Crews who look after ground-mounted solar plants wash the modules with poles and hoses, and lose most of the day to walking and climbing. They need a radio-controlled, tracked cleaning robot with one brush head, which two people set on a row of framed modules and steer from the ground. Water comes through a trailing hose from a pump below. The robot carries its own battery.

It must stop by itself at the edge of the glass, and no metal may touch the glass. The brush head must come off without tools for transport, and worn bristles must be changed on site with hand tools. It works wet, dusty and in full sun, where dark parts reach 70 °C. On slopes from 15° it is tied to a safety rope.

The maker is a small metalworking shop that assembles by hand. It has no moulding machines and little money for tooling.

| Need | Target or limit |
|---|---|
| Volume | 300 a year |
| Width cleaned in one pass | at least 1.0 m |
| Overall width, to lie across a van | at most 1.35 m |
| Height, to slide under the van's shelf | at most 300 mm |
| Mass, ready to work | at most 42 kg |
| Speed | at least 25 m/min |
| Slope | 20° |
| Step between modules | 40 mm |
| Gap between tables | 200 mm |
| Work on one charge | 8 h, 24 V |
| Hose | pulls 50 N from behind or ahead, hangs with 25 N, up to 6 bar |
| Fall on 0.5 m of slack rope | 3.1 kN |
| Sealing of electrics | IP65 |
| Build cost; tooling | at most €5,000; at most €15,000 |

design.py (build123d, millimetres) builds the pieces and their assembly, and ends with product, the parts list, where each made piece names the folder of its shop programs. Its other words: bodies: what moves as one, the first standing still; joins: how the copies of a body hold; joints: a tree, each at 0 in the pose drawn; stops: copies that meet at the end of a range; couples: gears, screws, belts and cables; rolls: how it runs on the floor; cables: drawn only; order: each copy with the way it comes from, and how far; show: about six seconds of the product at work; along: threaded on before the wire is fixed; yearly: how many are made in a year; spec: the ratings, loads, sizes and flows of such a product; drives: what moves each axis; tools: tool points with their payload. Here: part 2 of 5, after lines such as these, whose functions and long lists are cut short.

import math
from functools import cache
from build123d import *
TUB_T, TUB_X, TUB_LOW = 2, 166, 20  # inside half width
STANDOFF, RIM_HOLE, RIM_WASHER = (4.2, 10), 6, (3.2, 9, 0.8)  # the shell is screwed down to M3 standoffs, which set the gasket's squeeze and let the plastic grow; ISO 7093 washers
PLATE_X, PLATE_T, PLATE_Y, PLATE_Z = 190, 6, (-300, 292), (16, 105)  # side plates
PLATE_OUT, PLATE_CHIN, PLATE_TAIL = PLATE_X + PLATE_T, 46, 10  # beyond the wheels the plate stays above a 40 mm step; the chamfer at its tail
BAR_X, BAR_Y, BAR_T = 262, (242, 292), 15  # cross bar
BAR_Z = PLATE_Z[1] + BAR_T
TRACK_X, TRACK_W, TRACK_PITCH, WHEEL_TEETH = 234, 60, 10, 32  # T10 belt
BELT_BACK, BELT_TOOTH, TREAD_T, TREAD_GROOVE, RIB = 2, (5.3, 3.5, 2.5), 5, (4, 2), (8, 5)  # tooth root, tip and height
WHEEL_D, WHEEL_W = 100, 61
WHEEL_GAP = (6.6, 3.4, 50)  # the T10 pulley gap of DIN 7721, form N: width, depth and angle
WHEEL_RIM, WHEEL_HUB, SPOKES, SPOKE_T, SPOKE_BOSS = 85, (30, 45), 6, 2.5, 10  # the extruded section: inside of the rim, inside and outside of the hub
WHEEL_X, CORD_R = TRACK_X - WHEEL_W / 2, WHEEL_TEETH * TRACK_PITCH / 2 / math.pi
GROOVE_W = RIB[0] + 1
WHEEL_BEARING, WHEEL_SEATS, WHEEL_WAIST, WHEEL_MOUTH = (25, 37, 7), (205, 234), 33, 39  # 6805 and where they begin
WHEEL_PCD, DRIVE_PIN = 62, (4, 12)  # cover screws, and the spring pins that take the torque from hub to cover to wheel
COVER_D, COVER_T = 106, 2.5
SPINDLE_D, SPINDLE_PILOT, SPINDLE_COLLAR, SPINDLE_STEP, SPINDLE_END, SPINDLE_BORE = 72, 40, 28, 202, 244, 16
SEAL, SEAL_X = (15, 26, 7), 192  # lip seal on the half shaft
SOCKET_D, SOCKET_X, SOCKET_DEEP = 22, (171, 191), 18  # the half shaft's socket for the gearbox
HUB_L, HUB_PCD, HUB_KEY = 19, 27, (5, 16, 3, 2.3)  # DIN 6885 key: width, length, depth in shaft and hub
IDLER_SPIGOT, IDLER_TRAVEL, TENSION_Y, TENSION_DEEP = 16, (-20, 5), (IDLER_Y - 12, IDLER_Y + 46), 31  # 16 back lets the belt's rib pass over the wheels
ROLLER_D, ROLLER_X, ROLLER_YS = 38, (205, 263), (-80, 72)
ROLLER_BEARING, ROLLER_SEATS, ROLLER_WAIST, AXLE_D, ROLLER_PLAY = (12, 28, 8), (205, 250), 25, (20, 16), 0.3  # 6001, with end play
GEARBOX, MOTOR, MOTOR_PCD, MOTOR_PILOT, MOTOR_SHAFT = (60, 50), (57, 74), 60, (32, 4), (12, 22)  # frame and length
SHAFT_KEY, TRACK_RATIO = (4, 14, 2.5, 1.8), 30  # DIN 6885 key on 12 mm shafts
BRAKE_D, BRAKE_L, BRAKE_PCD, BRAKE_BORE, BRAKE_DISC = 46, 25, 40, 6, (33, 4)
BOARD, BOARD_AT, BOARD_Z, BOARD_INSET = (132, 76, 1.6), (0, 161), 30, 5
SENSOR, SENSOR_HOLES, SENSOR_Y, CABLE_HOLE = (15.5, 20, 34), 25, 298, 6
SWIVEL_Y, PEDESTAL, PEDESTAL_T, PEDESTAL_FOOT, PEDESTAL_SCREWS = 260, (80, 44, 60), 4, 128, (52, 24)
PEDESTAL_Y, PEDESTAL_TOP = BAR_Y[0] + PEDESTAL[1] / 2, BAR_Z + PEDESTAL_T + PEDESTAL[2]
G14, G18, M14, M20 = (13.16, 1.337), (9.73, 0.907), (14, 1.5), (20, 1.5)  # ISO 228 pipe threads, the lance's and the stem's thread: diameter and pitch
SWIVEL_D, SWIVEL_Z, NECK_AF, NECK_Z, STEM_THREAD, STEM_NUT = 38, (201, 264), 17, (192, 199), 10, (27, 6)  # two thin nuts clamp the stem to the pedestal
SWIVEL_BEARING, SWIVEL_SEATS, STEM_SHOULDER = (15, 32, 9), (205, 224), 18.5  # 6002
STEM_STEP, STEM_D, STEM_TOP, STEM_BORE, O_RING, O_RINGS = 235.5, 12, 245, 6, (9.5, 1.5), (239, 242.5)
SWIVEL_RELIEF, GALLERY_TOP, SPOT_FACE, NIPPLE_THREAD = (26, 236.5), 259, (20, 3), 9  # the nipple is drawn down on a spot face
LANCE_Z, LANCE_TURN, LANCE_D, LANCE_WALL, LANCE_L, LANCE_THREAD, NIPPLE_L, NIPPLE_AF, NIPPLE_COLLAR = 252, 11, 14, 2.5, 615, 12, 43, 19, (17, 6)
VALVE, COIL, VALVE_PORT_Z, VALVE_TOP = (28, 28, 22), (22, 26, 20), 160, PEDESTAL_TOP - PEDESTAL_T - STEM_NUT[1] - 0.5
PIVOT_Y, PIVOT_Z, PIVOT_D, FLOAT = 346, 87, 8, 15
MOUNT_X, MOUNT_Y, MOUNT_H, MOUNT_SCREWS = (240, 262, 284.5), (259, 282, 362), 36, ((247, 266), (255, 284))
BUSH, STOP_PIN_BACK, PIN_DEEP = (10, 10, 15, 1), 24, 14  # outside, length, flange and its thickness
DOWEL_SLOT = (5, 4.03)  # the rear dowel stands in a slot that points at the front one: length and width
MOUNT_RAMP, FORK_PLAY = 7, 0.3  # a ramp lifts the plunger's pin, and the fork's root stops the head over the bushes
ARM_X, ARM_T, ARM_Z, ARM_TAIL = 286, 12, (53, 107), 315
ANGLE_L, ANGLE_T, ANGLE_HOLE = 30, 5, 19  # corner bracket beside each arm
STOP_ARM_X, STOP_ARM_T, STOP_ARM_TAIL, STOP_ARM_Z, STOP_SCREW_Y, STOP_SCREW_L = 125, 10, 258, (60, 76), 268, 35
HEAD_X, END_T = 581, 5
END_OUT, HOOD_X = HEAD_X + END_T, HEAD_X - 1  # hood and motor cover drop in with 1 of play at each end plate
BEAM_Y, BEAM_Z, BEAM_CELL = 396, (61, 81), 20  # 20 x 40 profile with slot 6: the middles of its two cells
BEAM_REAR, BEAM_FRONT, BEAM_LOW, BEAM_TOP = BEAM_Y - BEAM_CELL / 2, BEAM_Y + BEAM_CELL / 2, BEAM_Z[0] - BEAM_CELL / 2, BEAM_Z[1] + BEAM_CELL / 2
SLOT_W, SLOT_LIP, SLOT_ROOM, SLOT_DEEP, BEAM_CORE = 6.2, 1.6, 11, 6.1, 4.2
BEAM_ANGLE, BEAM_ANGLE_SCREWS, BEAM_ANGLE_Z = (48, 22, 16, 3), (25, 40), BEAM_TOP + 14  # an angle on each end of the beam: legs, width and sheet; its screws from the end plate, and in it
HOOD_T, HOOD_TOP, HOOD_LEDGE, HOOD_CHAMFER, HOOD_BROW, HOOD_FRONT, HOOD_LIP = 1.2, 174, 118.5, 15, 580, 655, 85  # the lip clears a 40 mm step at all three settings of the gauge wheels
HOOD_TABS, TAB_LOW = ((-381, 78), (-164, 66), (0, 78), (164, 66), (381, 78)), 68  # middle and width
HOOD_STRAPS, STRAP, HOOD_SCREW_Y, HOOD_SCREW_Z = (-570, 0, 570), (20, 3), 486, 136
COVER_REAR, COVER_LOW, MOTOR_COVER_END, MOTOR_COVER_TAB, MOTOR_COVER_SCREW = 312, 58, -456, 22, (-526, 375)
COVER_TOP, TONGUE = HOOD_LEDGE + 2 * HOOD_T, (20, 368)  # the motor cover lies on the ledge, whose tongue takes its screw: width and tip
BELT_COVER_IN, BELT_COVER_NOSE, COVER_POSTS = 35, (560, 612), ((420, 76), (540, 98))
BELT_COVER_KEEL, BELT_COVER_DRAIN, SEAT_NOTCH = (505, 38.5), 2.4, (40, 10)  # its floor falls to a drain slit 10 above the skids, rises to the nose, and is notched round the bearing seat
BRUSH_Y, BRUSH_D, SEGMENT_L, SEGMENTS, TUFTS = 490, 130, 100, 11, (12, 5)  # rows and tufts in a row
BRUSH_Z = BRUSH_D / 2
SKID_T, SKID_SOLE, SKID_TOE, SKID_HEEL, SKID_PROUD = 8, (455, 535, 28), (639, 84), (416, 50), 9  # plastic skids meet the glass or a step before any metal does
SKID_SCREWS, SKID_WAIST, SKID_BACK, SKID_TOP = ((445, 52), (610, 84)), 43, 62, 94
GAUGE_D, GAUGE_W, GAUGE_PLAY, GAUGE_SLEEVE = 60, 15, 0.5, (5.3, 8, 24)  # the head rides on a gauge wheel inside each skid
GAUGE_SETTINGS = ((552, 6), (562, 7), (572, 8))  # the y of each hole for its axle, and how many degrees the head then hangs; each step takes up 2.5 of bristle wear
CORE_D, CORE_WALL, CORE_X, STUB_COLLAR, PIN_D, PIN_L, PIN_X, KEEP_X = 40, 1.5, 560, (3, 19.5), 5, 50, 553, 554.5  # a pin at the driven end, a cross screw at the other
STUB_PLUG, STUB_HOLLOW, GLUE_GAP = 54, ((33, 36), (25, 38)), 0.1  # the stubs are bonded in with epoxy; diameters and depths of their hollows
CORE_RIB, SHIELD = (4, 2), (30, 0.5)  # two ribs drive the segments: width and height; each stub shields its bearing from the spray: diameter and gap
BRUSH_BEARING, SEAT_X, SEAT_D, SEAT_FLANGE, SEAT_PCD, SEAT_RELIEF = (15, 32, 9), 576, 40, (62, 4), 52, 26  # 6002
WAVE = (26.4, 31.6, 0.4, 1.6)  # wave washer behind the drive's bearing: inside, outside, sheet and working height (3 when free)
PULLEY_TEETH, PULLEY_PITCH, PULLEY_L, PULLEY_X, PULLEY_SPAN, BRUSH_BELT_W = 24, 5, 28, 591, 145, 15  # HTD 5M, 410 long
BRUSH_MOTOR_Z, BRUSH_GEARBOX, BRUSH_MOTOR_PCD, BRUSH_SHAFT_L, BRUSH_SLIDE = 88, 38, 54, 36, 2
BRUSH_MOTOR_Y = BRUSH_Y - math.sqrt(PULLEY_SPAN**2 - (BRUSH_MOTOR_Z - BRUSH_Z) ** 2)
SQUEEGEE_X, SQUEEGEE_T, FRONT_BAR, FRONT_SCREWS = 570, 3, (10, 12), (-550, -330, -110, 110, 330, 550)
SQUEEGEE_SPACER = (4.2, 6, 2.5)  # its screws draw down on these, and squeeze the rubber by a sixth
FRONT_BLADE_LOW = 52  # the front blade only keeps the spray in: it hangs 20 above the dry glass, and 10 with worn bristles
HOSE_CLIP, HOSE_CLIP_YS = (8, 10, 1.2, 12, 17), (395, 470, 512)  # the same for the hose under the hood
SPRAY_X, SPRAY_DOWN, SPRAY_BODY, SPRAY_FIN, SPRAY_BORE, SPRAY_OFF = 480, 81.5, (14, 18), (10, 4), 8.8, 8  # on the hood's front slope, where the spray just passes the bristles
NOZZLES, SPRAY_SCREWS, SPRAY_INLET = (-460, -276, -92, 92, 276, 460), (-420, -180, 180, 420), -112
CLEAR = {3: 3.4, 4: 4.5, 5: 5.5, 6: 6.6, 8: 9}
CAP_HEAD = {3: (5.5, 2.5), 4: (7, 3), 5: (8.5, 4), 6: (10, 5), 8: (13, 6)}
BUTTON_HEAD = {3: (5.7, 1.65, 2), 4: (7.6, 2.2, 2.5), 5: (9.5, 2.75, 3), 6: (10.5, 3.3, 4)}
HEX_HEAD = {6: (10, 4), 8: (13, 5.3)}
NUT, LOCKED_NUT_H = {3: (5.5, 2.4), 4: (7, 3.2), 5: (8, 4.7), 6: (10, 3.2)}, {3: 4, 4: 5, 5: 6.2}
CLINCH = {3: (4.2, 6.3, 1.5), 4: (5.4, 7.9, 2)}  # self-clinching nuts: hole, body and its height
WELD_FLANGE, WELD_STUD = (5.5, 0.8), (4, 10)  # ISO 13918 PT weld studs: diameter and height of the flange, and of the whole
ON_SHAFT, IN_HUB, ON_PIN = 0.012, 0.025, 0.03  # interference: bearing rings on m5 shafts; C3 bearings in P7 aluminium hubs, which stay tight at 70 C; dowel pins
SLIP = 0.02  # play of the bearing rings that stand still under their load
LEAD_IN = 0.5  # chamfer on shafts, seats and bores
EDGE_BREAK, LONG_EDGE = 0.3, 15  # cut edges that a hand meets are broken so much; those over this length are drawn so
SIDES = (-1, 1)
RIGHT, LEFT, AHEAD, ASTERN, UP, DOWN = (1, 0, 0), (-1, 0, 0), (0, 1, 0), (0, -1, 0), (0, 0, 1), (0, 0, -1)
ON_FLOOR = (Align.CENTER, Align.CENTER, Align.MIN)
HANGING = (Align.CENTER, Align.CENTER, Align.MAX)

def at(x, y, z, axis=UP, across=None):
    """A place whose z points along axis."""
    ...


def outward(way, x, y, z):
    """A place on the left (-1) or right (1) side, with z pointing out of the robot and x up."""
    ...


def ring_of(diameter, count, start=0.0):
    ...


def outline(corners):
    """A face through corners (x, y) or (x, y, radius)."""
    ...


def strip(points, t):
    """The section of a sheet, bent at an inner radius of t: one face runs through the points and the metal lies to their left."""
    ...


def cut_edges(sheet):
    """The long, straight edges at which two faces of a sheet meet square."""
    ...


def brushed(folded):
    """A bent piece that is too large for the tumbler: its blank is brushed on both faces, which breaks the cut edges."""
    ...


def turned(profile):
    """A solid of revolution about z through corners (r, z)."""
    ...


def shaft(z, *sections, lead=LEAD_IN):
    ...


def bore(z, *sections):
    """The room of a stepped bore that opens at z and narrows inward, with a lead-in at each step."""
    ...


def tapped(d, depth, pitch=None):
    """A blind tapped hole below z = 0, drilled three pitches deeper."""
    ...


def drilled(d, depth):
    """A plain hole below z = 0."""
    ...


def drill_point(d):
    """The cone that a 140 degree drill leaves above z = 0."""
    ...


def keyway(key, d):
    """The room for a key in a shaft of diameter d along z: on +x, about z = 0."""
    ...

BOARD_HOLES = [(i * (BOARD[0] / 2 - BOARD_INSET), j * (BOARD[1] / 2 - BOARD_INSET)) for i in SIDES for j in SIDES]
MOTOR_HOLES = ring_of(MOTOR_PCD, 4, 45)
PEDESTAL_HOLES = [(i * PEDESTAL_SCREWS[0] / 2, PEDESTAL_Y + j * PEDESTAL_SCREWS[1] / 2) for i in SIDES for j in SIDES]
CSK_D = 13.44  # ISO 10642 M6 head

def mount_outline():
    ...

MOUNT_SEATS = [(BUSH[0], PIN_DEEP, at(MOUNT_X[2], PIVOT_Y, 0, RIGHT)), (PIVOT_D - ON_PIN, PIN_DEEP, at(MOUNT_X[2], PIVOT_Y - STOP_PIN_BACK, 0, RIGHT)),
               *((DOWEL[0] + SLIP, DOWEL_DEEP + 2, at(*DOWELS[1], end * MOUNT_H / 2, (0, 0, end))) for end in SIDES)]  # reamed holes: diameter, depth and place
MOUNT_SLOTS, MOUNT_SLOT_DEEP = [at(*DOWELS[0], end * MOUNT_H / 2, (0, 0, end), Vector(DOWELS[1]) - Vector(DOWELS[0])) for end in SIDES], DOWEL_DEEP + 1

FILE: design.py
def make_mount_block():
    """Drawn for the right side about the pivot's height; the left one lies upside down."""
    face = lambda y, z=0: at(MOUNT_X[2], y, z, RIGHT)
    with BuildPart() as block:
        with BuildSketch():
            add(outline(mount_outline()))
        extrude(amount=MOUNT_H / 2, both=True)
        with Locations(*MOUNT_SCREWS):
            Hole(CLEAR[6] / 2)
        for d, depth, place in MOUNT_SEATS:
            with Locations(place):
                add(bore(0, (d, -depth)), mode=Mode.SUBTRACT)
        for place in MOUNT_SLOTS:
            with BuildSketch(Plane(place)):
                SlotOverall(*DOWEL_SLOT)
            extrude(amount=-MOUNT_SLOT_DEEP, mode=Mode.SUBTRACT)
            chamfer([e for e in block.edges() if (e.center() - place.position).length < DOWEL_SLOT[0] / 2 + 0.1], LEAD_IN)
        with Locations(face(SENSOR_Y)):
            add(drilled(CABLE_HOLE + 1, MOUNT_X[2] - MOUNT_X[0]), mode=Mode.SUBTRACT)
        with Locations(*[face(SENSOR_Y, end * SENSOR_HOLES / 2) for end in SIDES]):
            add(tapped(3, 7), mode=Mode.SUBTRACT)
    return block.part


# ---------------------------------------------------------------- Running gear: along z, which measures the distance from the robot's middle
CLIP_25, CLIP_15, CLIP_32 = (23.9, 1.2, 3), (14.3, 1, 2.2), (33.7, 1.2, 3.2)  # DIN 471 and DIN 472 circlips: groove, thickness, width
CLIP_32_LUG = (5.4, 2.5)  # its lugs and their holes; closed, it leaves 20.6 free and passes the stem
WHEEL_CLIP_X, WHEEL_OUT = WHEEL_SEATS[1] + WHEEL_BEARING[2], WHEEL_X + WHEEL_W
JOURNAL = ((SPINDLE_PILOT, SPINDLE_STEP), (SPINDLE_COLLAR, WHEEL_SEATS[0]), (WHEEL_BEARING[0] - SLIP, SPINDLE_END))


def groove(d, z, width, beyond):
    """The room of a groove from diameter d to diameter beyond."""
    return turned([(d / 2, z), (beyond / 2, z), (beyond / 2, z + width), (d / 2, z + width)])


def make_drive_spindle():
    start = TUB_X + TUB_T
    with BuildPart() as spindle:
        add(shaft(start, (SPINDLE_D, PLATE_X), *JOURNAL))
        add(bore(start, (MOTOR_PILOT[0] + 0.05, SOCKET_X[0]), (SEAL[1], SEAL_X + SEAL[2]), (SPINDLE_BORE, SPINDLE_END + 1)), mode=Mode.SUBTRACT)
        add(groove(CLIP_25[0], WHEEL_CLIP_X, CLIP_25[1] + 0.1, SPINDLE_D), mode=Mode.SUBTRACT)
        with Locations(*[(x, y, PLATE_X) for x, y in MOTOR_HOLES]):
            Hole(CLEAR[5] / 2)
    return spindle.part


def make_idler_axle():
    start = PLATE_X + 0.5
    with BuildPart() as axle:
        add(shaft(start, (IDLER_SPIGOT, PLATE_OUT), *JOURNAL))
        add(groove(CLIP_25[0], WHEEL_CLIP_X, CLIP_25[1] + 0.1, SPINDLE_D), mode=Mode.SUBTRACT)
        with Locations(at(0, 0, start, DOWN)):
            add(tapped(8, 22), mode=Mode.SUBTRACT)
    return axle.part


HUB_KEY_X, SOCKET_SLOT = WHEEL_OUT - HUB_L / 2, SOCKET_X[0] + SOCKET_DEEP - 1


def make_half_shaft():
    with BuildPart() as half:
        add(shaft(SOCKET_X[0], (SOCKET_D, SOCKET_X[1]), (SEAL[0], WHEEL_OUT)))
        add(bore(SOCKET_X[0], (MOTOR_SHAFT[0] + 0.03, SOCKET_X[0] + SOCKET_DEEP)), mode=Mode.SUBTRACT)
        with BuildSketch(Plane.YZ):  # open slot for the gearbox's key
            with Locations((0, SOCKET_X[0])):
                SlotOverall(2 * (SOCKET_SLOT - SOCKET_X[0]), SHAFT_KEY[0], rotation=90)
        extrude(amount=SOCKET_D, mode=Mode.SUBTRACT)
        with Locations((0, 0, HUB_KEY_X)):
            add(keyway(HUB_KEY, SEAL[0]), mode=Mode.SUBTRACT)
        with Locations((0, 0, WHEEL_OUT)):
            add(tapped(5, 12), mode=Mode.SUBTRACT)
    return half.part


HUB_PINS, WHEEL_PINS = ring_of(HUB_PCD, 2, 90), ring_of(WHEEL_PCD, 2)
WHEEL_SCREWS = [boss for k, boss in enumerate(ring_of(WHEEL_PCD, SPOKES)) if k % (SPOKES // 2)]


def make_drive_hub():
    with BuildPart() as hub:
        add(shaft(WHEEL_OUT - HUB_L, (WHEEL_MOUTH - 0.1, WHEEL_OUT)))
        add(bore(WHEEL_OUT - HUB_L, (SEAL[0] + 0.03, WHEEL_OUT + 1)), mode=Mode.SUBTRACT)
        with Locations((0, 0, HUB_KEY_X)):
            Box(SEAL[0] / 2 + HUB_KEY[3], HUB_KEY[0], HUB_L, align=(Align.MIN, Align.CENTER, Align.CENTER), mode=Mode.SUBTRACT)
        with Locations(*[(x, y, WHEEL_OUT) for x, y in ring_of(HUB_PCD, 4, 45)]):
            add(tapped(4, 10), mode=Mode.SUBTRACT)
        with Locations(*[(x, y, WHEEL_OUT) for x, y in HUB_PINS]):
            add(drilled(*DRIVE_PIN), mode=Mode.SUBTRACT)
    return hub.part


def wheel_section():
    """The extruded pulley: a toothed rim, spokes with a boss in each, and a hub."""
    (wide, deep, angle), r = WHEEL_GAP, WHEEL_D / 2
    flare = math.tan(math.radians(angle / 2))
    flank = [(r - deep, wide / 2 - deep * flare, 0.8), (r + 1, wide / 2 + flare, 0)]
    with BuildSketch(mode=Mode.PRIVATE) as windows:
        Circle(WHEEL_RIM / 2)
        Circle(WHEEL_HUB[1] / 2, mode=Mode.SUBTRACT)
        with PolarLocations(WHEEL_PCD / 2, SPOKES):
            Rectangle(r, SPOKE_T, mode=Mode.SUBTRACT)
            Circle(SPOKE_BOSS / 2, mode=Mode.SUBTRACT)
        fillet(windows.vertices(), 1.5)
    with BuildSketch(mode=Mode.PRIVATE) as section:
        Circle(r)
        with PolarLocations(0, WHEEL_TEETH, 180 / WHEEL_TEETH):
            add(outline(flank + [(x, -y, radius) for x, y, radius in flank[::-1]]), mode=Mode.SUBTRACT)
        add(windows.sketch, mode=Mode.SUBTRACT)
        Circle(WHEEL_HUB[0] / 2, mode=Mode.SUBTRACT)
    return section.face()


WHEEL_SEAT, ROLLER_SEAT, WHEEL_GROOVE = WHEEL_BEARING[1] - IN_HUB, ROLLER_BEARING[1] - IN_HUB, WHEEL_D - 2 * RIB[1] - 1
WHEEL_BORES = ((WHEEL_X, (WHEEL_SEAT, WHEEL_SEATS[0] + WHEEL_BEARING[2]), (WHEEL_WAIST, WHEEL_SEATS[1] + 1)), (WHEEL_OUT, (WHEEL_MOUTH, WHEEL_CLIP_X + 1), (WHEEL_SEAT, WHEEL_SEATS[1])))


def make_wheel():
    """Drive wheel and idler."""
    with BuildPart() as wheel:
        with BuildSketch(Plane.XY.offset(WHEEL_X)):
            add(wheel_section())
        extrude(amount=WHEEL_W)
        add(groove(WHEEL_GROOVE, TRACK_X - GROOVE_W / 2, GROOVE_W, 2 * WHEEL_D), mode=Mode.SUBTRACT)
        for mouth, *sections in WHEEL_BORES:
            add(bore(mouth, *sections), mode=Mode.SUBTRACT)
        with Locations(*[(x, y, WHEEL_OUT) for x, y in WHEEL_SCREWS]):
            add(tapped(5, 16), mode=Mode.SUBTRACT)
        with Locations(*[(x, y, WHEEL_OUT) for x, y in WHEEL_PINS]):
            add(drilled(*DRIVE_PIN), mode=Mode.SUBTRACT)
    return wheel.part


def make_wheel_cover():
    with BuildPart() as cover:
        with BuildSketch():
            Circle(COVER_D / 2)
            with Locations((0, 0), *WHEEL_SCREWS):
                Circle(CLEAR[5] / 2, mode=Mode.SUBTRACT)
            with Locations(*ring_of(HUB_PCD, 4, 45)):
                Circle(CLEAR[4] / 2, mode=Mode.SUBTRACT)
            with Locations(*HUB_PINS, *WHEEL_PINS):
                Circle(DRIVE_PIN[0] / 2, mode=Mode.SUBTRACT)
        extrude(amount=COVER_T)
    return cover.part


ROLLER_BORES = ((ROLLER_X[0], (ROLLER_SEAT, ROLLER_SEATS[0] + ROLLER_BEARING[2]), (ROLLER_WAIST, ROLLER_SEATS[1] + 1)), (ROLLER_X[1], (ROLLER_SEAT, ROLLER_SEATS[1])))
ROLLER_GROOVE, AXLE_END = ROLLER_D - 2 * (RIB[1] - BELT_TOOTH[2]) - 1, ROLLER_SEATS[1] + ROLLER_BEARING[2] + ROLLER_PLAY
AXLE_STEPS = ((AXLE_D[0], ROLLER_SEATS[0] - 2), (AXLE_D[1], ROLLER_SEATS[0]), (ROLLER_BEARING[0] - SLIP, AXLE_END))


def make_roller():
    with BuildPart() as roller:
        add(shaft(ROLLER_X[0], (ROLLER_D, ROLLER_X[1])))
        add(groove(ROLLER_GROOVE, TRACK_X - GROOVE_W / 2, GROOVE_W, WHEEL_D), mode=Mode.SUBTRACT)
        for mouth, *sections in ROLLER_BORES:
            add(bore(mouth, *sections), mode=Mode.SUBTRACT)
    return roller.part


def make_roller_axle():
    with BuildPart() as axle:
        add(shaft(PLATE_OUT, *AXLE_STEPS))
        with Locations(at(0, 0, PLATE_OUT, DOWN)):
            add(tapped(8, 12), mode=Mode.SUBTRACT)
        with Locations((0, 0, AXLE_END)):
            add(tapped(5, 11), mode=Mode.SUBTRACT)
    return axle.part


# ---------------------------------------------------------------- Swivel and lance: along z, at their heights above the glass
def make_pedestal():
    with BuildPart() as pedestal:
        with BuildSketch(Plane.XZ.offset(-PEDESTAL_Y)):
            with Locations((0, PEDESTAL_TOP - PEDESTAL[2] / 2)):
                Rectangle(PEDESTAL[0], PEDESTAL[2])
                Rectangle(PEDESTAL[0] - 2 * PEDESTAL_T, PEDESTAL[2] - 2 * PEDESTAL_T, mode=Mode.SUBTRACT)
        extrude(amount=PEDESTAL[1] / 2, both=True)
        with Locations((0, SWIVEL_Y, PEDESTAL_TOP)):
            add(drilled(M20[0] + 0.5, PEDESTAL_T), mode=Mode.SUBTRACT)
        for d, spots in ((CLEAR[5], PEDESTAL_HOLES), (CABLE_HOLE + 1, [(0, SWIVEL_Y)])):
            with Locations(*[at(x, y, BAR_Z + PEDESTAL_T, DOWN) for x, y in spots]):
                add(drilled(d, PEDESTAL_T), mode=Mode.SUBTRACT)
    return pedestal.part


def make_pedestal_foot():
    with BuildPart() as foot:
        with BuildSketch():
            with Locations((0, PEDESTAL_Y)):
                RectangleRounded(PEDESTAL_FOOT, PEDESTAL[1], 2)
            with Locations(*PEDESTAL_HOLES):
                Circle(CLEAR[5] / 2, mode=Mode.SUBTRACT)
            with Locations((0, SWIVEL_Y)):
                Circle((CABLE_HOLE + 1) / 2, mode=Mode.SUBTRACT)
        extrude(amount=PEDESTAL_T)
    return foot.part


STEM_LOW, STEM_CLIP_Z = VALVE_TOP - STEM_THREAD, SWIVEL_SEATS[1] + SWIVEL_BEARING[2]
STEM_STEPS = ((G14[0], VALVE_TOP), (M20[0], NECK_Z[1]), (STEM_SHOULDER, SWIVEL_SEATS[0]), (SWIVEL_BEARING[0] + ON_SHAFT, STEM_STEP), (STEM_D - 0.2, STEM_TOP))
STEM_GROOVES = ((11, VALVE_TOP - 2.5, 2.5), (CLIP_15[0], STEM_CLIP_Z, 1.3), *((STEM_D - 2.4, z - 1, 2) for z in O_RINGS))  # thread relief, circlip, O-rings
SWIVEL_BORE = ((SWIVEL_BEARING[1], STEM_CLIP_Z), SWIVEL_RELIEF, (STEM_D, GALLERY_TOP))


def make_swivel_stem():
    with BuildPart() as stem:
        add(shaft(STEM_LOW, *STEM_STEPS))
        for d, z, width in STEM_GROOVES:
            add(groove(d, z, width, SWIVEL_BEARING[0] + 1), mode=Mode.SUBTRACT)
        with Locations((0, 0, STEM_TOP)):
            Hole(STEM_BORE / 2)
        with Locations(*[(0, way * NECK_AF, sum(NECK_Z) / 2) for way in SIDES]):  # spanner flats
            Box(M20[0], NECK_AF, NECK_Z[1] - NECK_Z[0], mode=Mode.SUBTRACT)
    return stem.part


def make_swivel_body():
    """The lance leaves along +x."""
    with BuildPart() as body:
        add(shaft(SWIVEL_Z[0], (SWIVEL_D, SWIVEL_Z[1]), lead=1))
        add(bore(SWIVEL_Z[0], *SWIVEL_BORE), mode=Mode.SUBTRACT)
        with Locations((0, 0, GALLERY_TOP)):
            add(drill_point(STEM_D), mode=Mode.SUBTRACT)
        add(groove(STEM_D, SWIVEL_SEATS[0] - 1.3, 1.3, CLIP_32[0]), mode=Mode.SUBTRACT)
        with Locations(at(SWIVEL_D / 2, 0, LANCE_Z, RIGHT)):
            add(shaft(0, (SPOT_FACE[0], -SPOT_FACE[1]), (M14[0], -SPOT_FACE[1] - NIPPLE_THREAD - 2.5), (M14[0] - M14[1], -SWIVEL_D / 2), lead=0), mode=Mode.SUBTRACT)
    return body.part


def make_swivel_spacer():
    with BuildPart() as spacer:  # between the outer rings
        add(groove(SWIVEL_BEARING[1] - 4, 0, SWIVEL_SEATS[1] - SWIVEL_SEATS[0] - SWIVEL_BEARING[2], SWIVEL_BEARING[1] - 0.2))
    return spacer.part


def make_lance():
    with BuildPart() as lance:
        with BuildSketch():
            Circle(LANCE_D / 2)
            Circle(LANCE_D / 2 - LANCE_WALL, mode=Mode.SUBTRACT)
        extrude(amount=LANCE_L)
    return lance.part


def make_control_board():
    with BuildPart() as board:
        with BuildSketch():
            RectangleRounded(*BOARD[:2], 3)
            with Locations(*BOARD_HOLES):
                Circle(3.2 / 2, mode=Mode.SUBTRACT)
        extrude(amount=BOARD[2])
    return board.part


# ---------------------------------------------------------------- Head
HOOD_KNEE = HOOD_TOP - (HOOD_FRONT - HOOD_BROW)  # the front slope falls at 45 degrees
FRONT_BAR_Y, FRONT_BAR_Z = HOOD_FRONT - HOOD_T - SQUEEGEE_SPACER[2] - FRONT_BAR[0] / 2, HOOD_LIP + FRONT_BAR[1] / 2
SLOPE_IN, SLOPE_DOWN = Vector(0, -1, -1).normalized(), Vector(0, 1, -1).normalized()
SPRAY = Plane(Vector(0, HOOD_BROW, HOOD_TOP) + SLOPE_IN * HOOD_T + SLOPE_DOWN * SPRAY_DOWN, x_dir=RIGHT, z_dir=SLOPE_IN).location  # the spray bar's seat: y points up the slope
SPRAY_SCREW_Y = -(SPRAY_BODY[0] + SPRAY_FIN[0]) / 2
BRUSH_MOTOR_HOLES, SEAT_HOLES = ring_of(BRUSH_MOTOR_PCD, 4, 45), ring_of(SEAT_PCD, 3, 90)
MOTOR_TAB_X = MOTOR_COVER_END + MOTOR_COVER_TAB / 2 + 2
GAUGE_HOLES = [(y, PIVOT_Z + (GAUGE_D / 2 - PIVOT_Z + (y - PIVOT_Y) * math.sin(math.radians(hang))) / math.cos(math.radians(hang))) for y, hang in GAUGE_SETTINGS]
END_HOLES = [*((BRUSH_Y + y, BRUSH_Z + z) for y, z in SEAT_HOLES), *SKID_SCREWS]  # M4 in both end plates
ARM_MIDDLE = ARM_X + ARM_T / 2


def beam_section():
    """The 20 x 40 profile about its own middle, with six slots, two screw ports and a void."""
    half, cells = BEAM_CELL / 2, (-BEAM_CELL / 2, BEAM_CELL / 2)
    side = [(SLOT_W / 2, half + 1), (SLOT_W / 2, half - SLOT_LIP), (SLOT_ROOM / 2, half - SLOT_LIP), (SLOT_ROOM / 2, half - 3.3), (2.7, half - SLOT_DEEP)]
    with BuildSketch(mode=Mode.PRIVATE) as section:
        RectangleRounded(BEAM_CELL, 2 * BEAM_CELL, 1.5)
        for cell in cells:
            with Locations(*[Location((0, cell, 0), (0, 0, turn)) for turn in (90, -90, 0 if cell > 0 else 180)]):
                add(outline(side + [(-x, y) for x, y in side[::-1]]), mode=Mode.SUBTRACT)
            with Locations((0, cell)):
                Circle(BEAM_CORE / 2, mode=Mode.SUBTRACT)
        void = [(2.7, 6.1), (6.1, 2.7), (8.2, 2.7), (8.2, -2.7), (6.1, -2.7), (2.7, -6.1)]
        add(outline(void + [(-x, y) for x, y in void[::-1]]), mode=Mode.SUBTRACT)
    return section.face()


def make_beam():
    """Along x, about its own middle."""
    cells = [z - sum(BEAM_Z) / 2 for z in BEAM_Z]
    with BuildPart() as beam:
        with BuildSketch(Plane.YZ):
            add(beam_section())
        extrude(amount=HEAD_X, both=True)
        with Locations(*[outward(way, HEAD_X, 0, z) for way in SIDES for z in cells]):
            add(drilled(5, 14), mode=Mode.SUBTRACT)  # M5
        with Locations(*[at(way * x, BEAM_CELL / 2, z, AHEAD) for way in SIDES for x in (STOP_ARM_X, ARM_MIDDLE) for z in cells]):
            add(drilled(CLEAR[5], BEAM_CELL), mode=Mode.SUBTRACT)
    return beam.part


def make_beam_angle():
    """Drawn for the right end, about the beam's middle in y."""
    long, high, width, t = BEAM_ANGLE
    with BuildPart() as angle:
        with BuildSketch(Plane.XZ):
            add(strip([(HEAD_X - long, BEAM_TOP), (HEAD_X, BEAM_TOP), (HEAD_X, BEAM_TOP + high)], t))
        extrude(amount=width / 2, both=True)
        with Locations(*[at(HEAD_X - x, 0, BEAM_TOP, DOWN) for x in BEAM_ANGLE_SCREWS]):
            add(drilled(CLEAR[4], t), mode=Mode.SUBTRACT)
        with Locations(outward(1, HEAD_X, 0, BEAM_ANGLE_Z)):
            add(drilled(4, t), mode=Mode.SUBTRACT)  # M4
    return angle.part

def end_plate(tail, slots=(), tapped_holes=()):
    """In side view. Its lower edge stays above the skid's."""
    rear, low = BEAM_FRONT - HOOD_T - 1, SKID_SOLE[2] + SKID_PROUD
    with BuildPart() as plate:
        with BuildSketch():
            add(outline([(rear, HOOD_TOP - HOOD_CHAMFER, 4), (rear + HOOD_CHAMFER, HOOD_TOP, 4), (HOOD_BROW, HOOD_TOP, 4), (HOOD_FRONT, HOOD_KNEE, 4), (HOOD_FRONT, HOOD_LIP, 4),
                         (SKID_TOE[0] - 5, HOOD_LIP, 20), (SKID_SOLE[1] + 5, low, 20), (SKID_SOLE[0] + 10, low, 20), (SKID_HEEL[0] + 12, BEAM_LOW - 2, 20), *tail]))
            with Locations((BRUSH_Y, BRUSH_Z)):
                Circle(SEAT_D / 2 + 0.15, mode=Mode.SUBTRACT)
            with Locations(*END_HOLES, *tapped_holes):
                Circle(4 / 2, mode=Mode.SUBTRACT)  # M4
            with Locations(*GAUGE_HOLES):
                Circle(5 / 2, mode=Mode.SUBTRACT)  # M5
            with Locations((BEAM_Y, BEAM_ANGLE_Z)):
                Circle(CLEAR[4] / 2, mode=Mode.SUBTRACT)
            with Locations(*[(BEAM_Y, z) for z in BEAM_Z], (FRONT_BAR_Y, FRONT_BAR_Z)):
                Circle(CLEAR[5] / 2, mode=Mode.SUBTRACT)
            for y, z, width in slots:
                with Locations((BRUSH_MOTOR_Y + y, BRUSH_MOTOR_Z + z)):
                    SlotCenterToCenter(2 * BRUSH_SLIDE, width, mode=Mode.SUBTRACT)
        extrude(amount=END_T)
    return plate.part


def make_right_end_plate():
    return end_plate([(BEAM_REAR - HOOD_T, BEAM_LOW - 2, 4), (BEAM_REAR - HOOD_T, COVER_TOP, 4)])


def make_left_end_plate():
    tail = [(BEAM_REAR, BEAM_LOW - 2, 20), (COVER_REAR - 2, COVER_LOW - 2, 4), (COVER_REAR - 2, COVER_TOP, 4), (BEAM_REAR - HOOD_T, COVER_TOP, 4)]
    return end_plate(tail, [(0, 0, MOTOR_PILOT[0] + 0.5), *((y, z, CLEAR[5]) for y, z in BRUSH_MOTOR_HOLES)], COVER_POSTS)  # the slots tension the belt


def make_skid():
    """In side view. Its sole passes under the bearing seat, its toe rides up a step until the gauge wheel meets it, and its face guides that wheel."""
    (rear, front, low), seat = SKID_SOLE, SEAT_FLANGE[0] / 2
    with BuildPart() as skid:
        with BuildSketch():
            add(outline([(*SKID_HEEL, 3), (rear, low, 20), (front, low, 30), (*SKID_TOE, 3), (SKID_TOE[0], SKID_TOP, 3), (GAUGE_HOLES[-1][0], SKID_TOP, 20),
                         (BRUSH_Y + seat, SKID_BACK, 4), (BRUSH_Y + seat, SKID_WAIST, 5), (BRUSH_Y - seat, SKID_WAIST, 5), (BRUSH_Y - seat, SKID_BACK, 4), (SKID_HEEL[0], SKID_BACK, 3)]))
            for d, spots in ((CLEAR[4], SKID_SCREWS), (GAUGE_SLEEVE[1] + 0.2, GAUGE_HOLES)):
                with Locations(*spots):
                    Circle(d / 2, mode=Mode.SUBTRACT)
        extrude(amount=SKID_T)
    return skid.part


HOOD_TOP_SCREWS = [at(x, HOOD_SCREW_Y, HOOD_TOP) for x in HOOD_STRAPS]
HOOD_REAR_SCREWS = [at(x, BEAM_FRONT - HOOD_T, HOOD_SCREW_Z, ASTERN) for x in HOOD_STRAPS]
HOOD_TAB_SCREWS = [at(x, BEAM_REAR - HOOD_T, BEAM_Z[1], ASTERN) for x, _ in HOOD_TABS]
HOOD_FRONT_SCREWS = [at(x, HOOD_FRONT, FRONT_BAR_Z, AHEAD) for x in FRONT_SCREWS]
HOOD_SPRAY_SCREWS = [SPRAY * at(x, SPRAY_SCREW_Y, -HOOD_T, DOWN) for x in SPRAY_SCREWS]
HOOD_LEDGE_SCREW = at(*MOTOR_COVER_SCREW, COVER_TOP)
HOSE_STUDS = [at(SPRAY_INLET - HOSE_CLIP[3], y, HOOD_LEDGE if y < BEAM_FRONT else HOOD_TOP - HOOD_T, DOWN, AHEAD) for y in HOSE_CLIP_YS]
HOSE_CLIPS = [stud * Pos(0, 0, WELD_FLANGE[1]) for stud in HOSE_STUDS]


def folded_hood():
    wall, ledge, tab = BEAM_FRONT - HOOD_T, HOOD_LEDGE + HOOD_T, BEAM_REAR - HOOD_T
    with BuildPart() as hood:
        with BuildSketch(Plane.YZ):
            add(strip([(HOOD_FRONT, HOOD_LIP), (HOOD_FRONT, HOOD_KNEE), (HOOD_BROW, HOOD_TOP), (wall + HOOD_CHAMFER, HOOD_TOP), (wall, HOOD_TOP - HOOD_CHAMFER), (wall, ledge), (tab + 2 * HOOD_T, ledge)], HOOD_T))
        extrude(amount=HOOD_X, both=True)
        for x, width in HOOD_TABS:
            with BuildSketch(Plane.YZ.offset(x)):
                add(strip([(BEAM_Y, ledge), (tab, ledge), (tab, TAB_LOW)], HOOD_T))
            extrude(amount=width / 2, both=True)
        fillet([e for e in hood.edges().filter_by(Axis.Y) if abs(e.center().Z - TAB_LOW) < 0.01], 3)
        with Locations(*HOOD_TOP_SCREWS, *HOOD_REAR_SCREWS, *HOOD_FRONT_SCREWS, *HOOD_SPRAY_SCREWS):
            add(drilled(CLEAR[4], HOOD_T), mode=Mode.SUBTRACT)
        with Locations(*HOOD_TAB_SCREWS):
            add(drilled(CLEAR[5], HOOD_T), mode=Mode.SUBTRACT)
        with BuildSketch(Plane.XY.offset(HOOD_LEDGE)):
            with Locations((MOTOR_COVER_SCREW[0], TONGUE[1])):
                RectangleRounded(TONGUE[0], BEAM_Y - TONGUE[1], 3, align=(Align.CENTER, Align.MIN))
            with Locations(MOTOR_COVER_SCREW):
                Circle(CLINCH[3][0] / 2, mode=Mode.SUBTRACT)
        extrude(amount=HOOD_T)
    return hood.part


def make_hood():
    with BuildPart() as hood:
        add(folded_hood())
        chamfer(cut_edges(hood.part).filter_by(Axis.X, reverse=True), EDGE_BREAK)  # the ends and tabs, then the ledge and lip
    return brushed(hood.part)


def make_hood_strap():
    """Stands on the beam's front face and carries the hood; about its own middle in x."""
    top, chamfer_ = HOOD_TOP - HOOD_T, HOOD_CHAMFER
    with BuildPart() as strap:
        with BuildSketch(Plane.YZ):
            add(strip([(HOOD_SCREW_Y + 20, top), (BEAM_FRONT + chamfer_, top), (BEAM_FRONT, top - chamfer_), (BEAM_FRONT, BEAM_LOW + 1)], STRAP[1]))
        extrude(amount=STRAP[0] / 2, both=True)
        with Locations(at(0, HOOD_SCREW_Y, top), at(0, BEAM_FRONT, HOOD_SCREW_Z, ASTERN)):
            add(drilled(CLINCH[4][0], STRAP[1]), mode=Mode.SUBTRACT)
        with Locations(*[at(0, BEAM_FRONT, z, ASTERN) for z in BEAM_Z]):
            add(drilled(CLEAR[5], STRAP[1]), mode=Mode.SUBTRACT)
    return strap.part


def make_motor_cover():
    """Its top lies on the hood's ledge; the end wall has a foot on the beam."""
    t, top, end = HOOD_T, COVER_TOP, MOTOR_COVER_END
    with BuildPart() as cover:
        with BuildSketch(Plane.YZ.offset(-HOOD_X)):
            add(strip([(BEAM_Y - 6, top), (COVER_REAR, top), (COVER_REAR, COVER_LOW)], t))
        extrude(amount=HOOD_X + end - 2 * t)
        with BuildSketch(Plane.XZ.offset(-COVER_REAR - 2 * t - 1)):
            add(strip([(end, COVER_LOW), (end, top), (end - 10, top)], t))
        extrude(amount=-(BEAM_REAR - COVER_REAR - 4 * t - 1))
        with BuildSketch(Plane.XY.offset(TAB_LOW)):
            add(strip([(end + MOTOR_COVER_TAB, BEAM_REAR), (end - t, BEAM_REAR), (end - t, BEAM_REAR - 10)], t))
        extrude(amount=top - 6 - TAB_LOW)
        with Locations(at(MOTOR_TAB_X, BEAM_REAR, BEAM_Z[1], AHEAD)):
            add(drilled(CLEAR[5], t), mode=Mode.SUBTRACT)
        with Locations(HOOD_LEDGE_SCREW):
            add(drilled(CLEAR[3], t), mode=Mode.SUBTRACT)
    return cover.part


BELT_COVER_X = END_OUT + BELT_COVER_IN + HOOD_T


def folded_belt_cover():
    """An outer wall with top and rear flanges, a nose that turns in to the end plate, and two floors that close it from the rear to the nose's tip."""
    t, top, out, edge, (shoulder, nose) = HOOD_T, COVER_TOP, -BELT_COVER_X, -END_OUT - 0.5, BELT_COVER_NOSE
    keel, rear, front, root, notch = Vector(0, *BELT_COVER_KEEL), COVER_REAR + 2 * t, shoulder - 4, out + 2 * t + 1, edge - SEAT_FLANGE[1] - 0.5
    fall, rise = (keel - Vector(0, COVER_REAR, COVER_LOW)).normalized(), (Vector(0, nose, HOOD_LIP) - keel).normalized()
    from_keel = lambda y: (y - keel.Y) / (fall if y < keel.Y else rise).Y
    low = lambda y, way: keel.Z + ((y - keel.Y) * way.Z + 2 * t) / way.Y  # where the wall ends above a floor
    knee, chin, bow, slit = keel + (rise - fall).normalized() * 2 * t / (rise + fall).length * 2, low(shoulder + 4, rise), Vector(edge - t - out, nose - shoulder), BELT_COVER_DRAIN / 2
    tail, tip = from_keel(rear + 1), from_keel(nose)
    floors = ((fall, tail, -slit, [(root, tail), (edge, tail), (edge, -SEAT_NOTCH[0]), (notch, -SEAT_NOTCH[0]), (notch, -slit), (root, -slit)]),
              (rise, slit, from_keel(front - 1), [(root, slit), (notch, slit), (notch, SEAT_NOTCH[1]), (edge, SEAT_NOTCH[1]), (edge, tip), (edge - 2, tip), (root, from_keel(shoulder + 3))]))
    with BuildPart() as cover:
        with BuildSketch(Plane.YZ.offset(out)):
            add(outline([(rear, top - 2 * t), (rear, low(rear, fall)), (knee.Y, knee.Z), (front, low(front, rise)), (front, top - 2 * t)]))
        extrude(amount=t)
        with BuildSketch(Plane.XZ.offset(-rear - 1)):
            add(strip([(edge, top), (out, top), (out, top - 10)], t))
        extrude(amount=-(front - rear - 2))
        with BuildSketch(Plane.XY.offset(top)):
            add(outline([(root, COVER_REAR), (edge, COVER_REAR), (edge, nose), (edge - 2, nose), (root, shoulder + 2)]))
        extrude(amount=-t)
        with BuildSketch(Plane.XY.offset(COVER_LOW + 2 * t + 1)):
            add(strip([(out, COVER_REAR + 10), (out, COVER_REAR), (edge, COVER_REAR)], t))
        extrude(amount=top - COVER_LOW - 4 * t - 2)
        with Locations((edge, COVER_REAR, COVER_LOW)):
            Box(edge - root, t, top - COVER_LOW - t - 0.4, align=(Align.MAX, Align.MIN, Align.MIN))
        with BuildSketch(Plane.XY.offset(chin)):
            add(strip([(edge - t, nose), (out, shoulder), (out, front)], t))
        extrude(amount=top - chin - 2 * t)
        with BuildSketch(Plane((out, shoulder, chin), x_dir=bow, z_dir=bow.cross(Vector(UP)))):
            add(outline([(5, 0), (bow.length, 0), (bow.length, low(nose, rise) - chin)]))
        extrude(amount=t, mode=Mode.SUBTRACT)
        for way, start, end, plan in floors:
            with BuildSketch(Plane(keel + way * start, x_dir=RIGHT, z_dir=-way)):
                add(strip([(out, 10), (out, 0), (out + 10, 0)], t))
            extrude(amount=start - end)
            with BuildSketch(Plane(keel, x_dir=RIGHT, z_dir=Vector(RIGHT).cross(way))):
                add(outline(plan))
            extrude(amount=t)
        with Locations(*[at(out, y, z, LEFT) for y, z in COVER_POSTS]):
            add(drilled(CLEAR[4], t), mode=Mode.SUBTRACT)
    return cover.part


def make_belt_cover():
    return brushed(folded_belt_cover())


def make_head_arm():
    """In side view. The plunger in it is the head's pivot; the fork's upper prong meets the stop pin, and so does its root as the head is hung."""
    prong = lambda r, turn, side: (PIVOT_Y - r * math.cos(math.radians(turn)) + side * math.sin(math.radians(turn)), PIVOT_Z + r * math.sin(math.radians(turn)) + side * math.cos(math.radians(turn)))
    near, far, below = STOP_PIN_BACK / 2, 2 * STOP_PIN_BACK, -FLOAT - 3
    with BuildSketch() as fork:
        add(outline([prong(near, FLOAT, PIVOT_D / 2), prong(far, FLOAT, PIVOT_D / 2), prong(far, below, -PIVOT_D / 2), prong(near, below, -PIVOT_D / 2)]))
        with Locations((PIVOT_Y, PIVOT_Z)):
            Circle(STOP_PIN_BACK - PIVOT_D / 2 - FORK_PLAY, mode=Mode.SUBTRACT)
        fillet(fork.vertices().sort_by(Axis.X)[-2:], 2)
    with BuildPart() as arm:
        with BuildSketch():
            add(outline([(BEAM_REAR, ARM_Z[0]), (BEAM_REAR, ARM_Z[1], 18), (ARM_TAIL, ARM_Z[1], 3), (ARM_TAIL, 2 * PIVOT_Z - ARM_Z[1] - 2, 3), (BEAM_REAR - ANGLE_L, ARM_Z[0], 10)]))
            add(fork.sketch, mode=Mode.SUBTRACT)
            with Locations((PIVOT_Y, PIVOT_Z)):
                Circle(12 / 2, mode=Mode.SUBTRACT)  # M12 x 1.5
            with Locations(*[(BEAM_REAR - ANGLE_HOLE, z) for z in BEAM_Z]):
                Circle(5 / 2, mode=Mode.SUBTRACT)  # M5
        extrude(amount=ARM_T)
        with Locations(*[at(BEAM_REAR, z, ARM_T / 2, RIGHT) for z in BEAM_Z]):
            add(tapped(5, 12), mode=Mode.SUBTRACT)  # screws through the beam set the arms' span
    return arm.part


def make_stop_arm():
    """In side view. The head of its screw meets the cross bar's underside and holds the head up where its wheels run off the glass."""
    (low, top), knee = STOP_ARM_Z, BAR_Y[1] + 20
    with BuildPart() as arm:
        with BuildSketch():
            add(outline([(BEAM_REAR, BEAM_LOW + 2), (BEAM_REAR, BEAM_TOP - 2), (BEAM_REAR - 20, BEAM_TOP - 2, 20), (knee, top, 40), (STOP_ARM_TAIL, top, 3), (STOP_ARM_TAIL, low, 3), (knee, low, 40), (BEAM_REAR - 20, BEAM_LOW + 2, 20)]))
        extrude(amount=STOP_ARM_T)
        with Locations(*[at(BEAM_REAR, z, STOP_ARM_T / 2, RIGHT) for z in BEAM_Z]):
            add(tapped(5, 12), mode=Mode.SUBTRACT)
        with Locations(at(STOP_SCREW_Y, top, STOP_ARM_T / 2, AHEAD)):
            add(drilled(6, top - low), mode=Mode.SUBTRACT)  # M6
    return arm.part


# The roller's pieces lie along z, which measures the distance from the robot's middle.
IDLE_BEARING_X = SEAT_X + WAVE[3]  # the idle bearing lies on its seat's shoulder, the drive's on the wave washer
SEAT_BORE = ((BRUSH_BEARING[1] + SLIP, IDLE_BEARING_X + BRUSH_BEARING[2]), (SEAT_RELIEF, END_OUT + SEAT_FLANGE[1] + 1))
PULLEY_KEY_X = PULLEY_X + SHAFT_KEY[1] / 2 + 1


def make_bearing_seat():
    with BuildPart() as seat:
        add(shaft(SEAT_X, (SEAT_D, END_OUT), (SEAT_FLANGE[0], END_OUT + SEAT_FLANGE[1])))
        add(bore(SEAT_X, *SEAT_BORE), mode=Mode.SUBTRACT)
        with Locations(*[(x, y, END_OUT + SEAT_FLANGE[1]) for x, y in ring_of(SEAT_PCD, 3)]):
            add(drilled(CLEAR[4], SEAT_FLANGE[1]), mode=Mode.SUBTRACT)
    return seat.part


def core_section(play=0.0):
    """The outside of the ribbed tube, or with play, the segments' bore."""
    with BuildSketch(mode=Mode.PRIVATE) as section:
        Circle(CORE_D / 2 + play)
        RectangleRounded(CORE_RIB[0] + 2 * play, CORE_D + 2 * (CORE_RIB[1] + play), 0.5)
    return section.face()


def make_brush_core():
    with BuildPart() as core:
        with BuildSketch():
            add(core_section())
            Circle(CORE_D / 2 - CORE_WALL, mode=Mode.SUBTRACT)
        extrude(amount=CORE_X, both=True)
        for d, x in ((PIN_D, -PIN_X), (CLEAR[4], KEEP_X)):
            with Locations(at(CORE_D / 2, 0, x, RIGHT)):
                add(drilled(d, CORE_D), mode=Mode.SUBTRACT)
    return core.part


def stub(bearing_x, journal_end, cross_d, cross_x, *keyed):
    start, (drill, drill_deep) = CORE_X - STUB_PLUG, STUB_HOLLOW[-1]
    with BuildPart() as piece:
        add(shaft(start, (CORE_D - 2 * (CORE_WALL + GLUE_GAP), CORE_X), (CORE_D - 0.2, CORE_X + STUB_COLLAR[0]), (SHIELD[0], bearing_x - SHIELD[1]), (STUB_COLLAR[1], bearing_x),
                  (BRUSH_BEARING[0] + ON_SHAFT, journal_end), *keyed, lead=0.3))
        add(bore(start, *((d, start + deep) for d, deep in STUB_HOLLOW)), mode=Mode.SUBTRACT)
        with Locations((0, 0, start + drill_deep)):
            add(drill_point(drill), mode=Mode.SUBTRACT)
        with Locations(at(CORE_D / 2, 0, cross_x, RIGHT)):
            add(drilled(cross_d, CORE_D), mode=Mode.SUBTRACT)
        if keyed:
            with Locations((0, 0, PULLEY_KEY_X)):
                add(keyway(SHAFT_KEY, MOTOR_SHAFT[0]), mode=Mode.SUBTRACT)
    return piece.part


def make_drive_stub():
    return stub(SEAT_X, PULLEY_X, PIN_D, PIN_X, (MOTOR_SHAFT[0], PULLEY_X + PULLEY_L - 1))


def make_idle_stub():
    """With the right end plate off and the cross screw out, the segments slide off over it."""
    return stub(IDLE_BEARING_X, END_OUT + 2, CLEAR[4], KEEP_X)


def spray_section():
    """Up the slope and away from the hood: a body round the water bore, thick where the ports are tapped, and a fin for the screws."""
    side, high, fin = SPRAY_BODY[0] / 2, SPRAY_BODY[1], -SPRAY_BODY[0] / 2 - SPRAY_FIN[0]
    with BuildSketch(mode=Mode.PRIVATE) as section:
        add(outline([(fin, 0, 0.5), (side, 0, side), (side, high, 1), (-side, high, 1), (-side, SPRAY_FIN[1], 1), (fin, SPRAY_FIN[1], 1)]))
        with Locations((0, SPRAY_OFF)):
            Circle(SPRAY_BORE / 2, mode=Mode.SUBTRACT)
    return section.face()


SPRAY_PORTS = [at(x, 0, SPRAY_BODY[1]) for x in (*NOZZLES, SPRAY_INLET)]
SPRAY_ENDS = [outward(way, SPRAY_X, 0, SPRAY_OFF) for way in SIDES]
SPRAY_PORT_DEEP = (8, SPRAY_BODY[1] - SPRAY_OFF)  # tapped and drilled


def make_spray_bar():
    with BuildPart() as bar:
        with BuildSketch(Plane.YZ):
            add(spray_section())
        extrude(amount=SPRAY_X, both=True)
        with Locations(*SPRAY_PORTS):
            add(shaft(0, (G18[0], -SPRAY_PORT_DEEP[0]), (SPRAY_BORE, -SPRAY_PORT_DEEP[1]), lead=0), mode=Mode.SUBTRACT)
        with Locations(*SPRAY_ENDS):
            add(drilled(G18[0], 10), mode=Mode.SUBTRACT)
        with Locations(*[(x, SPRAY_SCREW_Y, SPRAY_FIN[1]) for x in SPRAY_SCREWS]):
            add(drilled(4, SPRAY_FIN[1]), mode=Mode.SUBTRACT)  # M4
    return bar.part


def make_front_bar():
    """Along x, about its own middle. It ties the end plates and backs the front squeegee."""
    with BuildPart() as bar:
        Box(2 * HEAD_X, *FRONT_BAR)
        with Locations(*[outward(way, HEAD_X, 0, 0) for way in SIDES]):
            add(tapped(5, 14), mode=Mode.SUBTRACT)
        with Locations(*[at(x, FRONT_BAR[0] / 2, 0, AHEAD) for x in FRONT_SCREWS]):
            add(drilled(4, FRONT_BAR[0]), mode=Mode.SUBTRACT)  # M4
    return bar.part


def squeegee_section():
    """A blade with a head that fills the beam's lower slot."""
    side = [(0.6, 0), (SQUEEGEE_T / 2, 8), (SQUEEGEE_T / 2 + 0.5, BEAM_LOW - 4), (SLOT_W / 2, BEAM_LOW - 2), (SLOT_W / 2, BEAM_LOW + SLOT_LIP), (SLOT_ROOM / 2 - 0.5, BEAM_LOW + SLOT_LIP),
            (SLOT_ROOM / 2 - 0.5, BEAM_LOW + 3.3), (3.5, BEAM_LOW + 4.8)]
    return outline(side + [(-y, z) for y, z in side[::-1]])


def make_rear_squeegee():
    with BuildPart() as squeegee:
        with BuildSketch(Plane.YZ):
            add(squeegee_section())
        extrude(amount=SQUEEGEE_X, both=True)
    return squeegee.part


def make_front_squeegee():
    with BuildPart() as squeegee:
        with BuildSketch():
            with Locations((0, FRONT_BLADE_LOW)):
                Rectangle(2 * SQUEEGEE_X, HOOD_LIP + FRONT_BAR[1] - FRONT_BLADE_LOW, align=(Align.CENTER, Align.MIN))
            with Locations(*[(x, FRONT_BAR_Z) for x in FRONT_SCREWS]):
                Circle(SQUEEGEE_SPACER[1] / 2, mode=Mode.SUBTRACT)
        extrude(amount=SQUEEGEE_T)
    return squeegee.part


# ---------------------------------------------------------------- Bought: fasteners, bearings and seals
def hexagon(across_flats, z, to):
    with BuildPart(mode=Mode.PRIVATE) as prism:
        with BuildSketch(Plane.XY.offset(z)):
            RegularPolygon(across_flats / 2, 6, major_radius=False)
        extrude(amount=to - z)
    return prism.part


@cache
def make_screw(standard, d, length):
    with BuildPart() as screw:
        add(turned([(0, 0), (d / 2, 0), (d / 2, 0.1 * d - length), (0.4 * d, -length), (0, -length)]))
        if standard == "ISO4017":
            add(hexagon(HEX_HEAD[d][0], 0, HEX_HEAD[d][1]))
            return screw.part
        if standard == "ISO4762":
            (head, key), top = CAP_HEAD[d], d
            add(turned([(0, 0), (head / 2, 0), (head / 2, 0.9 * d), (head / 2 - 0.1 * d, d), (0, d)]))
        elif standard == "ISO7380":
            head, top, key = BUTTON_HEAD[d]
            with BuildSketch(Plane.XZ):
                with BuildLine():
                    Polyline((0.65 * key, top), (0, top), (0, 0), (head / 2, 0), (head / 2, 0.15 * top))
                    RadiusArc((head / 2, 0.15 * top), (0.65 * key, top), -0.6 * head)
                make_face()
            revolve(axis=Axis.Z)
        else:
            top, key = 0, BUTTON_HEAD[d][2]
            add(turned([(0, 0), (CSK_D / 2, 0), (0, -CSK_D / 2)]))
        add(hexagon(key, top - 0.4 * d, top), mode=Mode.SUBTRACT)
    return screw.part


def make_set_screw(d, length):
    with BuildPart() as screw:
        add(shaft(0, (d, -length)))
        add(hexagon(d / 2, -length / 2, 0), mode=Mode.SUBTRACT)
    return screw.part


def make_nut(d, across_flats, height):
    with BuildPart() as nut:
        add(hexagon(across_flats, 0, height))
        Hole(d / 2)
    return nut.part


def make_locked_nut(d):
    """With a nylon insert."""
    with BuildPart() as nut:
        add(hexagon(NUT[d][0], 0, NUT[d][1]))
        Cylinder(0.46 * NUT[d][0], LOCKED_NUT_H[d], align=ON_FLOOR)
        Hole(d / 2)
    return nut.part


def make_ring(inside, outside, height):
    """A washer or a spacer."""
    with BuildPart() as ring:
        Cylinder(outside / 2, height, align=ON_FLOOR)
        Hole(inside / 2)
    return ring.part


def make_pin(d, length):
    """A dowel pin or a clinch stud."""
    with BuildPart() as pin:
        add(shaft(0, (d, length), lead=0.1 * d))
    return pin.part


def make_weld_stud():
    """Welded on by capacitor discharge, it leaves no mark on the sheet's other face."""
    with BuildPart() as stud:
        add(shaft(0, WELD_FLANGE, WELD_STUD, lead=0))
    return stud.part


def make_clinch_nut(d):
    with BuildPart() as nut:
        add(shaft(-0.9, (CLINCH[d][0], 0), CLINCH[d][1:], lead=0))
        Hole(d / 2)
    return nut.part


def make_board_standoff():
    with BuildPart() as standoff:
        Cylinder(STANDOFF[0] / 2, BOARD_Z - TUB_LOW, align=ON_FLOOR)
        with Locations((0, 0, BOARD_Z - TUB_LOW)):
            add(drilled(3, 4), mode=Mode.SUBTRACT)
    return standoff.part


def make_wave_washer():
    inside, outside, t, high = WAVE
    edge = lambda d: Edge.make_spline([(x, y, (high - t) * (1 + math.cos(3 * math.atan2(y, x))) / 2) for x, y in ring_of(d, 36)], periodic=True)
    with BuildPart() as washer:
        extrude(Face.make_surface_from_curves(edge(inside), edge(outside)), amount=t, dir=UP)
    return washer.part


def make_p_clip(d, width, t, reach, end):
    """About its screw; the cable runs along x on its +y side."""
    with BuildPart() as clip:
        with BuildSketch(Plane.YZ):
            with Locations((reach, d / 2 + t)):
                Circle(d / 2 + t)
            add(outline([(reach - end, 0), (reach, 0), (reach, 2 * t), (reach - end, 2 * t)]))
            with Locations((reach, d / 2 + t)):
                Circle(d / 2, mode=Mode.SUBTRACT)
        extrude(amount=width / 2, both=True)
        fillet(clip.edges().filter_by(Axis.Z).group_by(Axis.Y)[0], 0.4 * width)
        Hole(4.4 / 2)
    return clip.part


def make_slot_nut(d):
    """About the outer face of its slot, which runs along x."""
    with BuildPart() as nut:
        with BuildSketch(Plane.YZ):
            add(outline([(way * y, -SLOT_LIP - z) for way in SIDES for y, z in ((2.9, -1.3), (2.9, 0), (5, 0), (5, 2.1), (4, 3.1))[::way]]))
        extrude(amount=5.8 / 2, both=True)
        Hole(d / 2)
    return nut.part


def make_cover_post():
    with BuildPart() as post:
        add(hexagon(NUT[4][0], 0, BELT_COVER_IN))
        add(drilled(4, 6))
        with Locations((0, 0, BELT_COVER_IN)):
            add(drilled(4, 10), mode=Mode.SUBTRACT)
    return post.part


def make_spring_pin(d, length):
    with BuildPart() as pin:
        add(shaft(0, (d, -length)))
        Hole(0.3 * d)
        Box(0.4, d, length, align=(Align.CENTER, Align.MIN, Align.MAX), mode=Mode.SUBTRACT)
    return pin.part


def make_key(key, d):
    """Where it lies in its shaft."""
    with BuildPart() as part:
        add(keyway(key, d))
    return part.part


def make_circlip(clip, in_bore=False):
    groove_d, thick, width = clip
    with BuildPart() as ring:
        with BuildSketch():
            Circle(groove_d / 2 + (0 if in_bore else width))
            Circle(groove_d / 2 - (width if in_bore else 0), mode=Mode.SUBTRACT)
            if in_bore:
                with PolarLocations((groove_d - CLIP_32_LUG[0]) / 2 - 0.1, 2, -114, 96):
                    Circle(CLIP_32_LUG[0] / 2)
                    Circle(CLIP_32_LUG[1] / 2, mode=Mode.SUBTRACT)
            Rectangle(0.18 * groove_d, groove_d, align=(Align.CENTER, Align.MAX), mode=Mode.SUBTRACT)
        extrude(amount=thick)
    return ring.part


def make_bearing_ring(bearing, outer):
    inside, outside, width = bearing
    race = inside + 0.32 * (outside - inside)
    with BuildPart() as ring:
        add(make_ring(race + 0.6, outside, width) if outer else make_ring(inside, race, width))
    return ring.part


def make_lip_seal():
    (r, rim), w = (SEAL[0] / 2, SEAL[1] / 2), SEAL[2]
    with BuildPart() as seal:
        add(turned([(rim, 0), (rim, w), (r + 1.5, w), (r + 1.4, w - 2), (r, 2), (r + 1.6, 0.4), (r + 2.5, 1), (r + 2, w - 2), (rim - 1.5, w - 2), (rim - 1.5, 0)]))
    return seal.part


def make_o_ring():
    with BuildPart() as ring:
        Torus(sum(O_RING) / 2, O_RING[1] / 2)
    return ring.part


def make_pivot_bush():
    outside, length, flange, t = BUSH
    with BuildPart() as bush:
        add(shaft(t - length, (outside, 0), (flange, t), lead=0))
        Hole(PIVOT_D / 2 + 0.02)
    return bush.part


# ---------------------------------------------------------------- Bought: drives. The gear motors hang below their mounting face, shaft along +z
MOTOR_BOSS, BRAKE_HOLES = (14, 1, 8), ring_of(BRAKE_PCD, 3, 60)  # the cable's boss: how far from the motor's end, how high, and how far off centre on the brush motor
TRACK_MOTOR_L, BRUSH_MOTOR_L, CARRIER, ROTOR, SUN_D = GEARBOX[1] + MOTOR[1], BRUSH_GEARBOX + MOTOR[1], (40, -24, -12), (28, 50), 8


def gear_motor_case(frame, length, holes, cable_side, off_centre=0):
    end = -length - MOTOR[1]
    with BuildPart(mode=Mode.PRIVATE) as case:
        for side, z, to in ((frame, 0, -length), (MOTOR[0], -length, end)):
            with BuildSketch(Plane.XY.offset(z)) as section:
                Rectangle(side, side)
                chamfer(section.vertices(), 5)
            extrude(amount=to - z)
        Cylinder(MOTOR_PILOT[0] / 2, MOTOR_PILOT[1], align=ON_FLOOR)
        with Locations(at(off_centre, 0, end + MOTOR_BOSS[0], cable_side)):
            Cylinder(5, MOTOR[0] / 2 + MOTOR_BOSS[1], align=ON_FLOOR)
        add(shaft(CARRIER[1] - 0.5, (CARRIER[0] + 1, CARRIER[2] + 0.05), (MOTOR_SHAFT[0] + 0.05, MOTOR_PILOT[1]), lead=0), mode=Mode.SUBTRACT)
        with Locations(*holes):
            add(drilled(5, 13), mode=Mode.SUBTRACT)
    return case.part


def gearbox_output(length, key_z):
    """Planet carrier, shaft and key."""
    with BuildPart(mode=Mode.PRIVATE) as output:
        add(shaft(CARRIER[1], (CARRIER[0], CARRIER[2]), (MOTOR_SHAFT[0], length)))
        with Locations((0, 0, key_z)):
            add(keyway(SHAFT_KEY, MOTOR_SHAFT[0]))
    return output.part


def rotor_steps(play):
    core = -TRACK_MOTOR_L + (MOTOR[1] - ROTOR[1]) / 2
    return (BRAKE_BORE + play / 10, core - play / 10), (ROTOR[0] + play, core + ROTOR[1] + play / 10), (SUN_D + play / 10, CARRIER[1] + 8)


def make_track_motor():
    with BuildPart() as motor:
        add(gear_motor_case(*GEARBOX, MOTOR_HOLES, RIGHT))
        add(shaft(-TRACK_MOTOR_L, *rotor_steps(0.5), lead=0), mode=Mode.SUBTRACT)
        with Locations(*[at(x, y, -TRACK_MOTOR_L, DOWN) for x, y in BRAKE_HOLES]):
            add(drilled(3, 8), mode=Mode.SUBTRACT)
    return motor.part


def make_track_rotor():
    with BuildPart() as rotor:
        add(shaft(-TRACK_MOTOR_L - 12, *rotor_steps(0), lead=0))
        with Locations((BRAKE_BORE - 0.5, 0, -TRACK_MOTOR_L)):  # flat for the brake's disc
            Box(BRAKE_BORE, BRAKE_BORE, 12, align=HANGING, mode=Mode.SUBTRACT)
    return rotor.part


def make_track_output():
    with BuildPart() as output:
        add(gearbox_output(MOTOR_SHAFT[1], MOTOR_SHAFT[1] - 1 - SHAFT_KEY[1] / 2))
        with Locations(at(0, 0, CARRIER[1], DOWN)):
            add(drilled(SUN_D + 0.4, 8.2), mode=Mode.SUBTRACT)
    return output.part


def make_brake():
    with BuildPart() as brake:
        add(shaft(0, (BRAKE_D, BRAKE_L)))
        add(shaft(0, (BRAKE_DISC[0] + 2, BRAKE_DISC[1] + 0.15), (11.5, BRAKE_L), lead=0), mode=Mode.SUBTRACT)
        with Locations(*[(x, y, BRAKE_L) for x, y in BRAKE_HOLES]):
            Hole(3.2 / 2)
    return brake.part
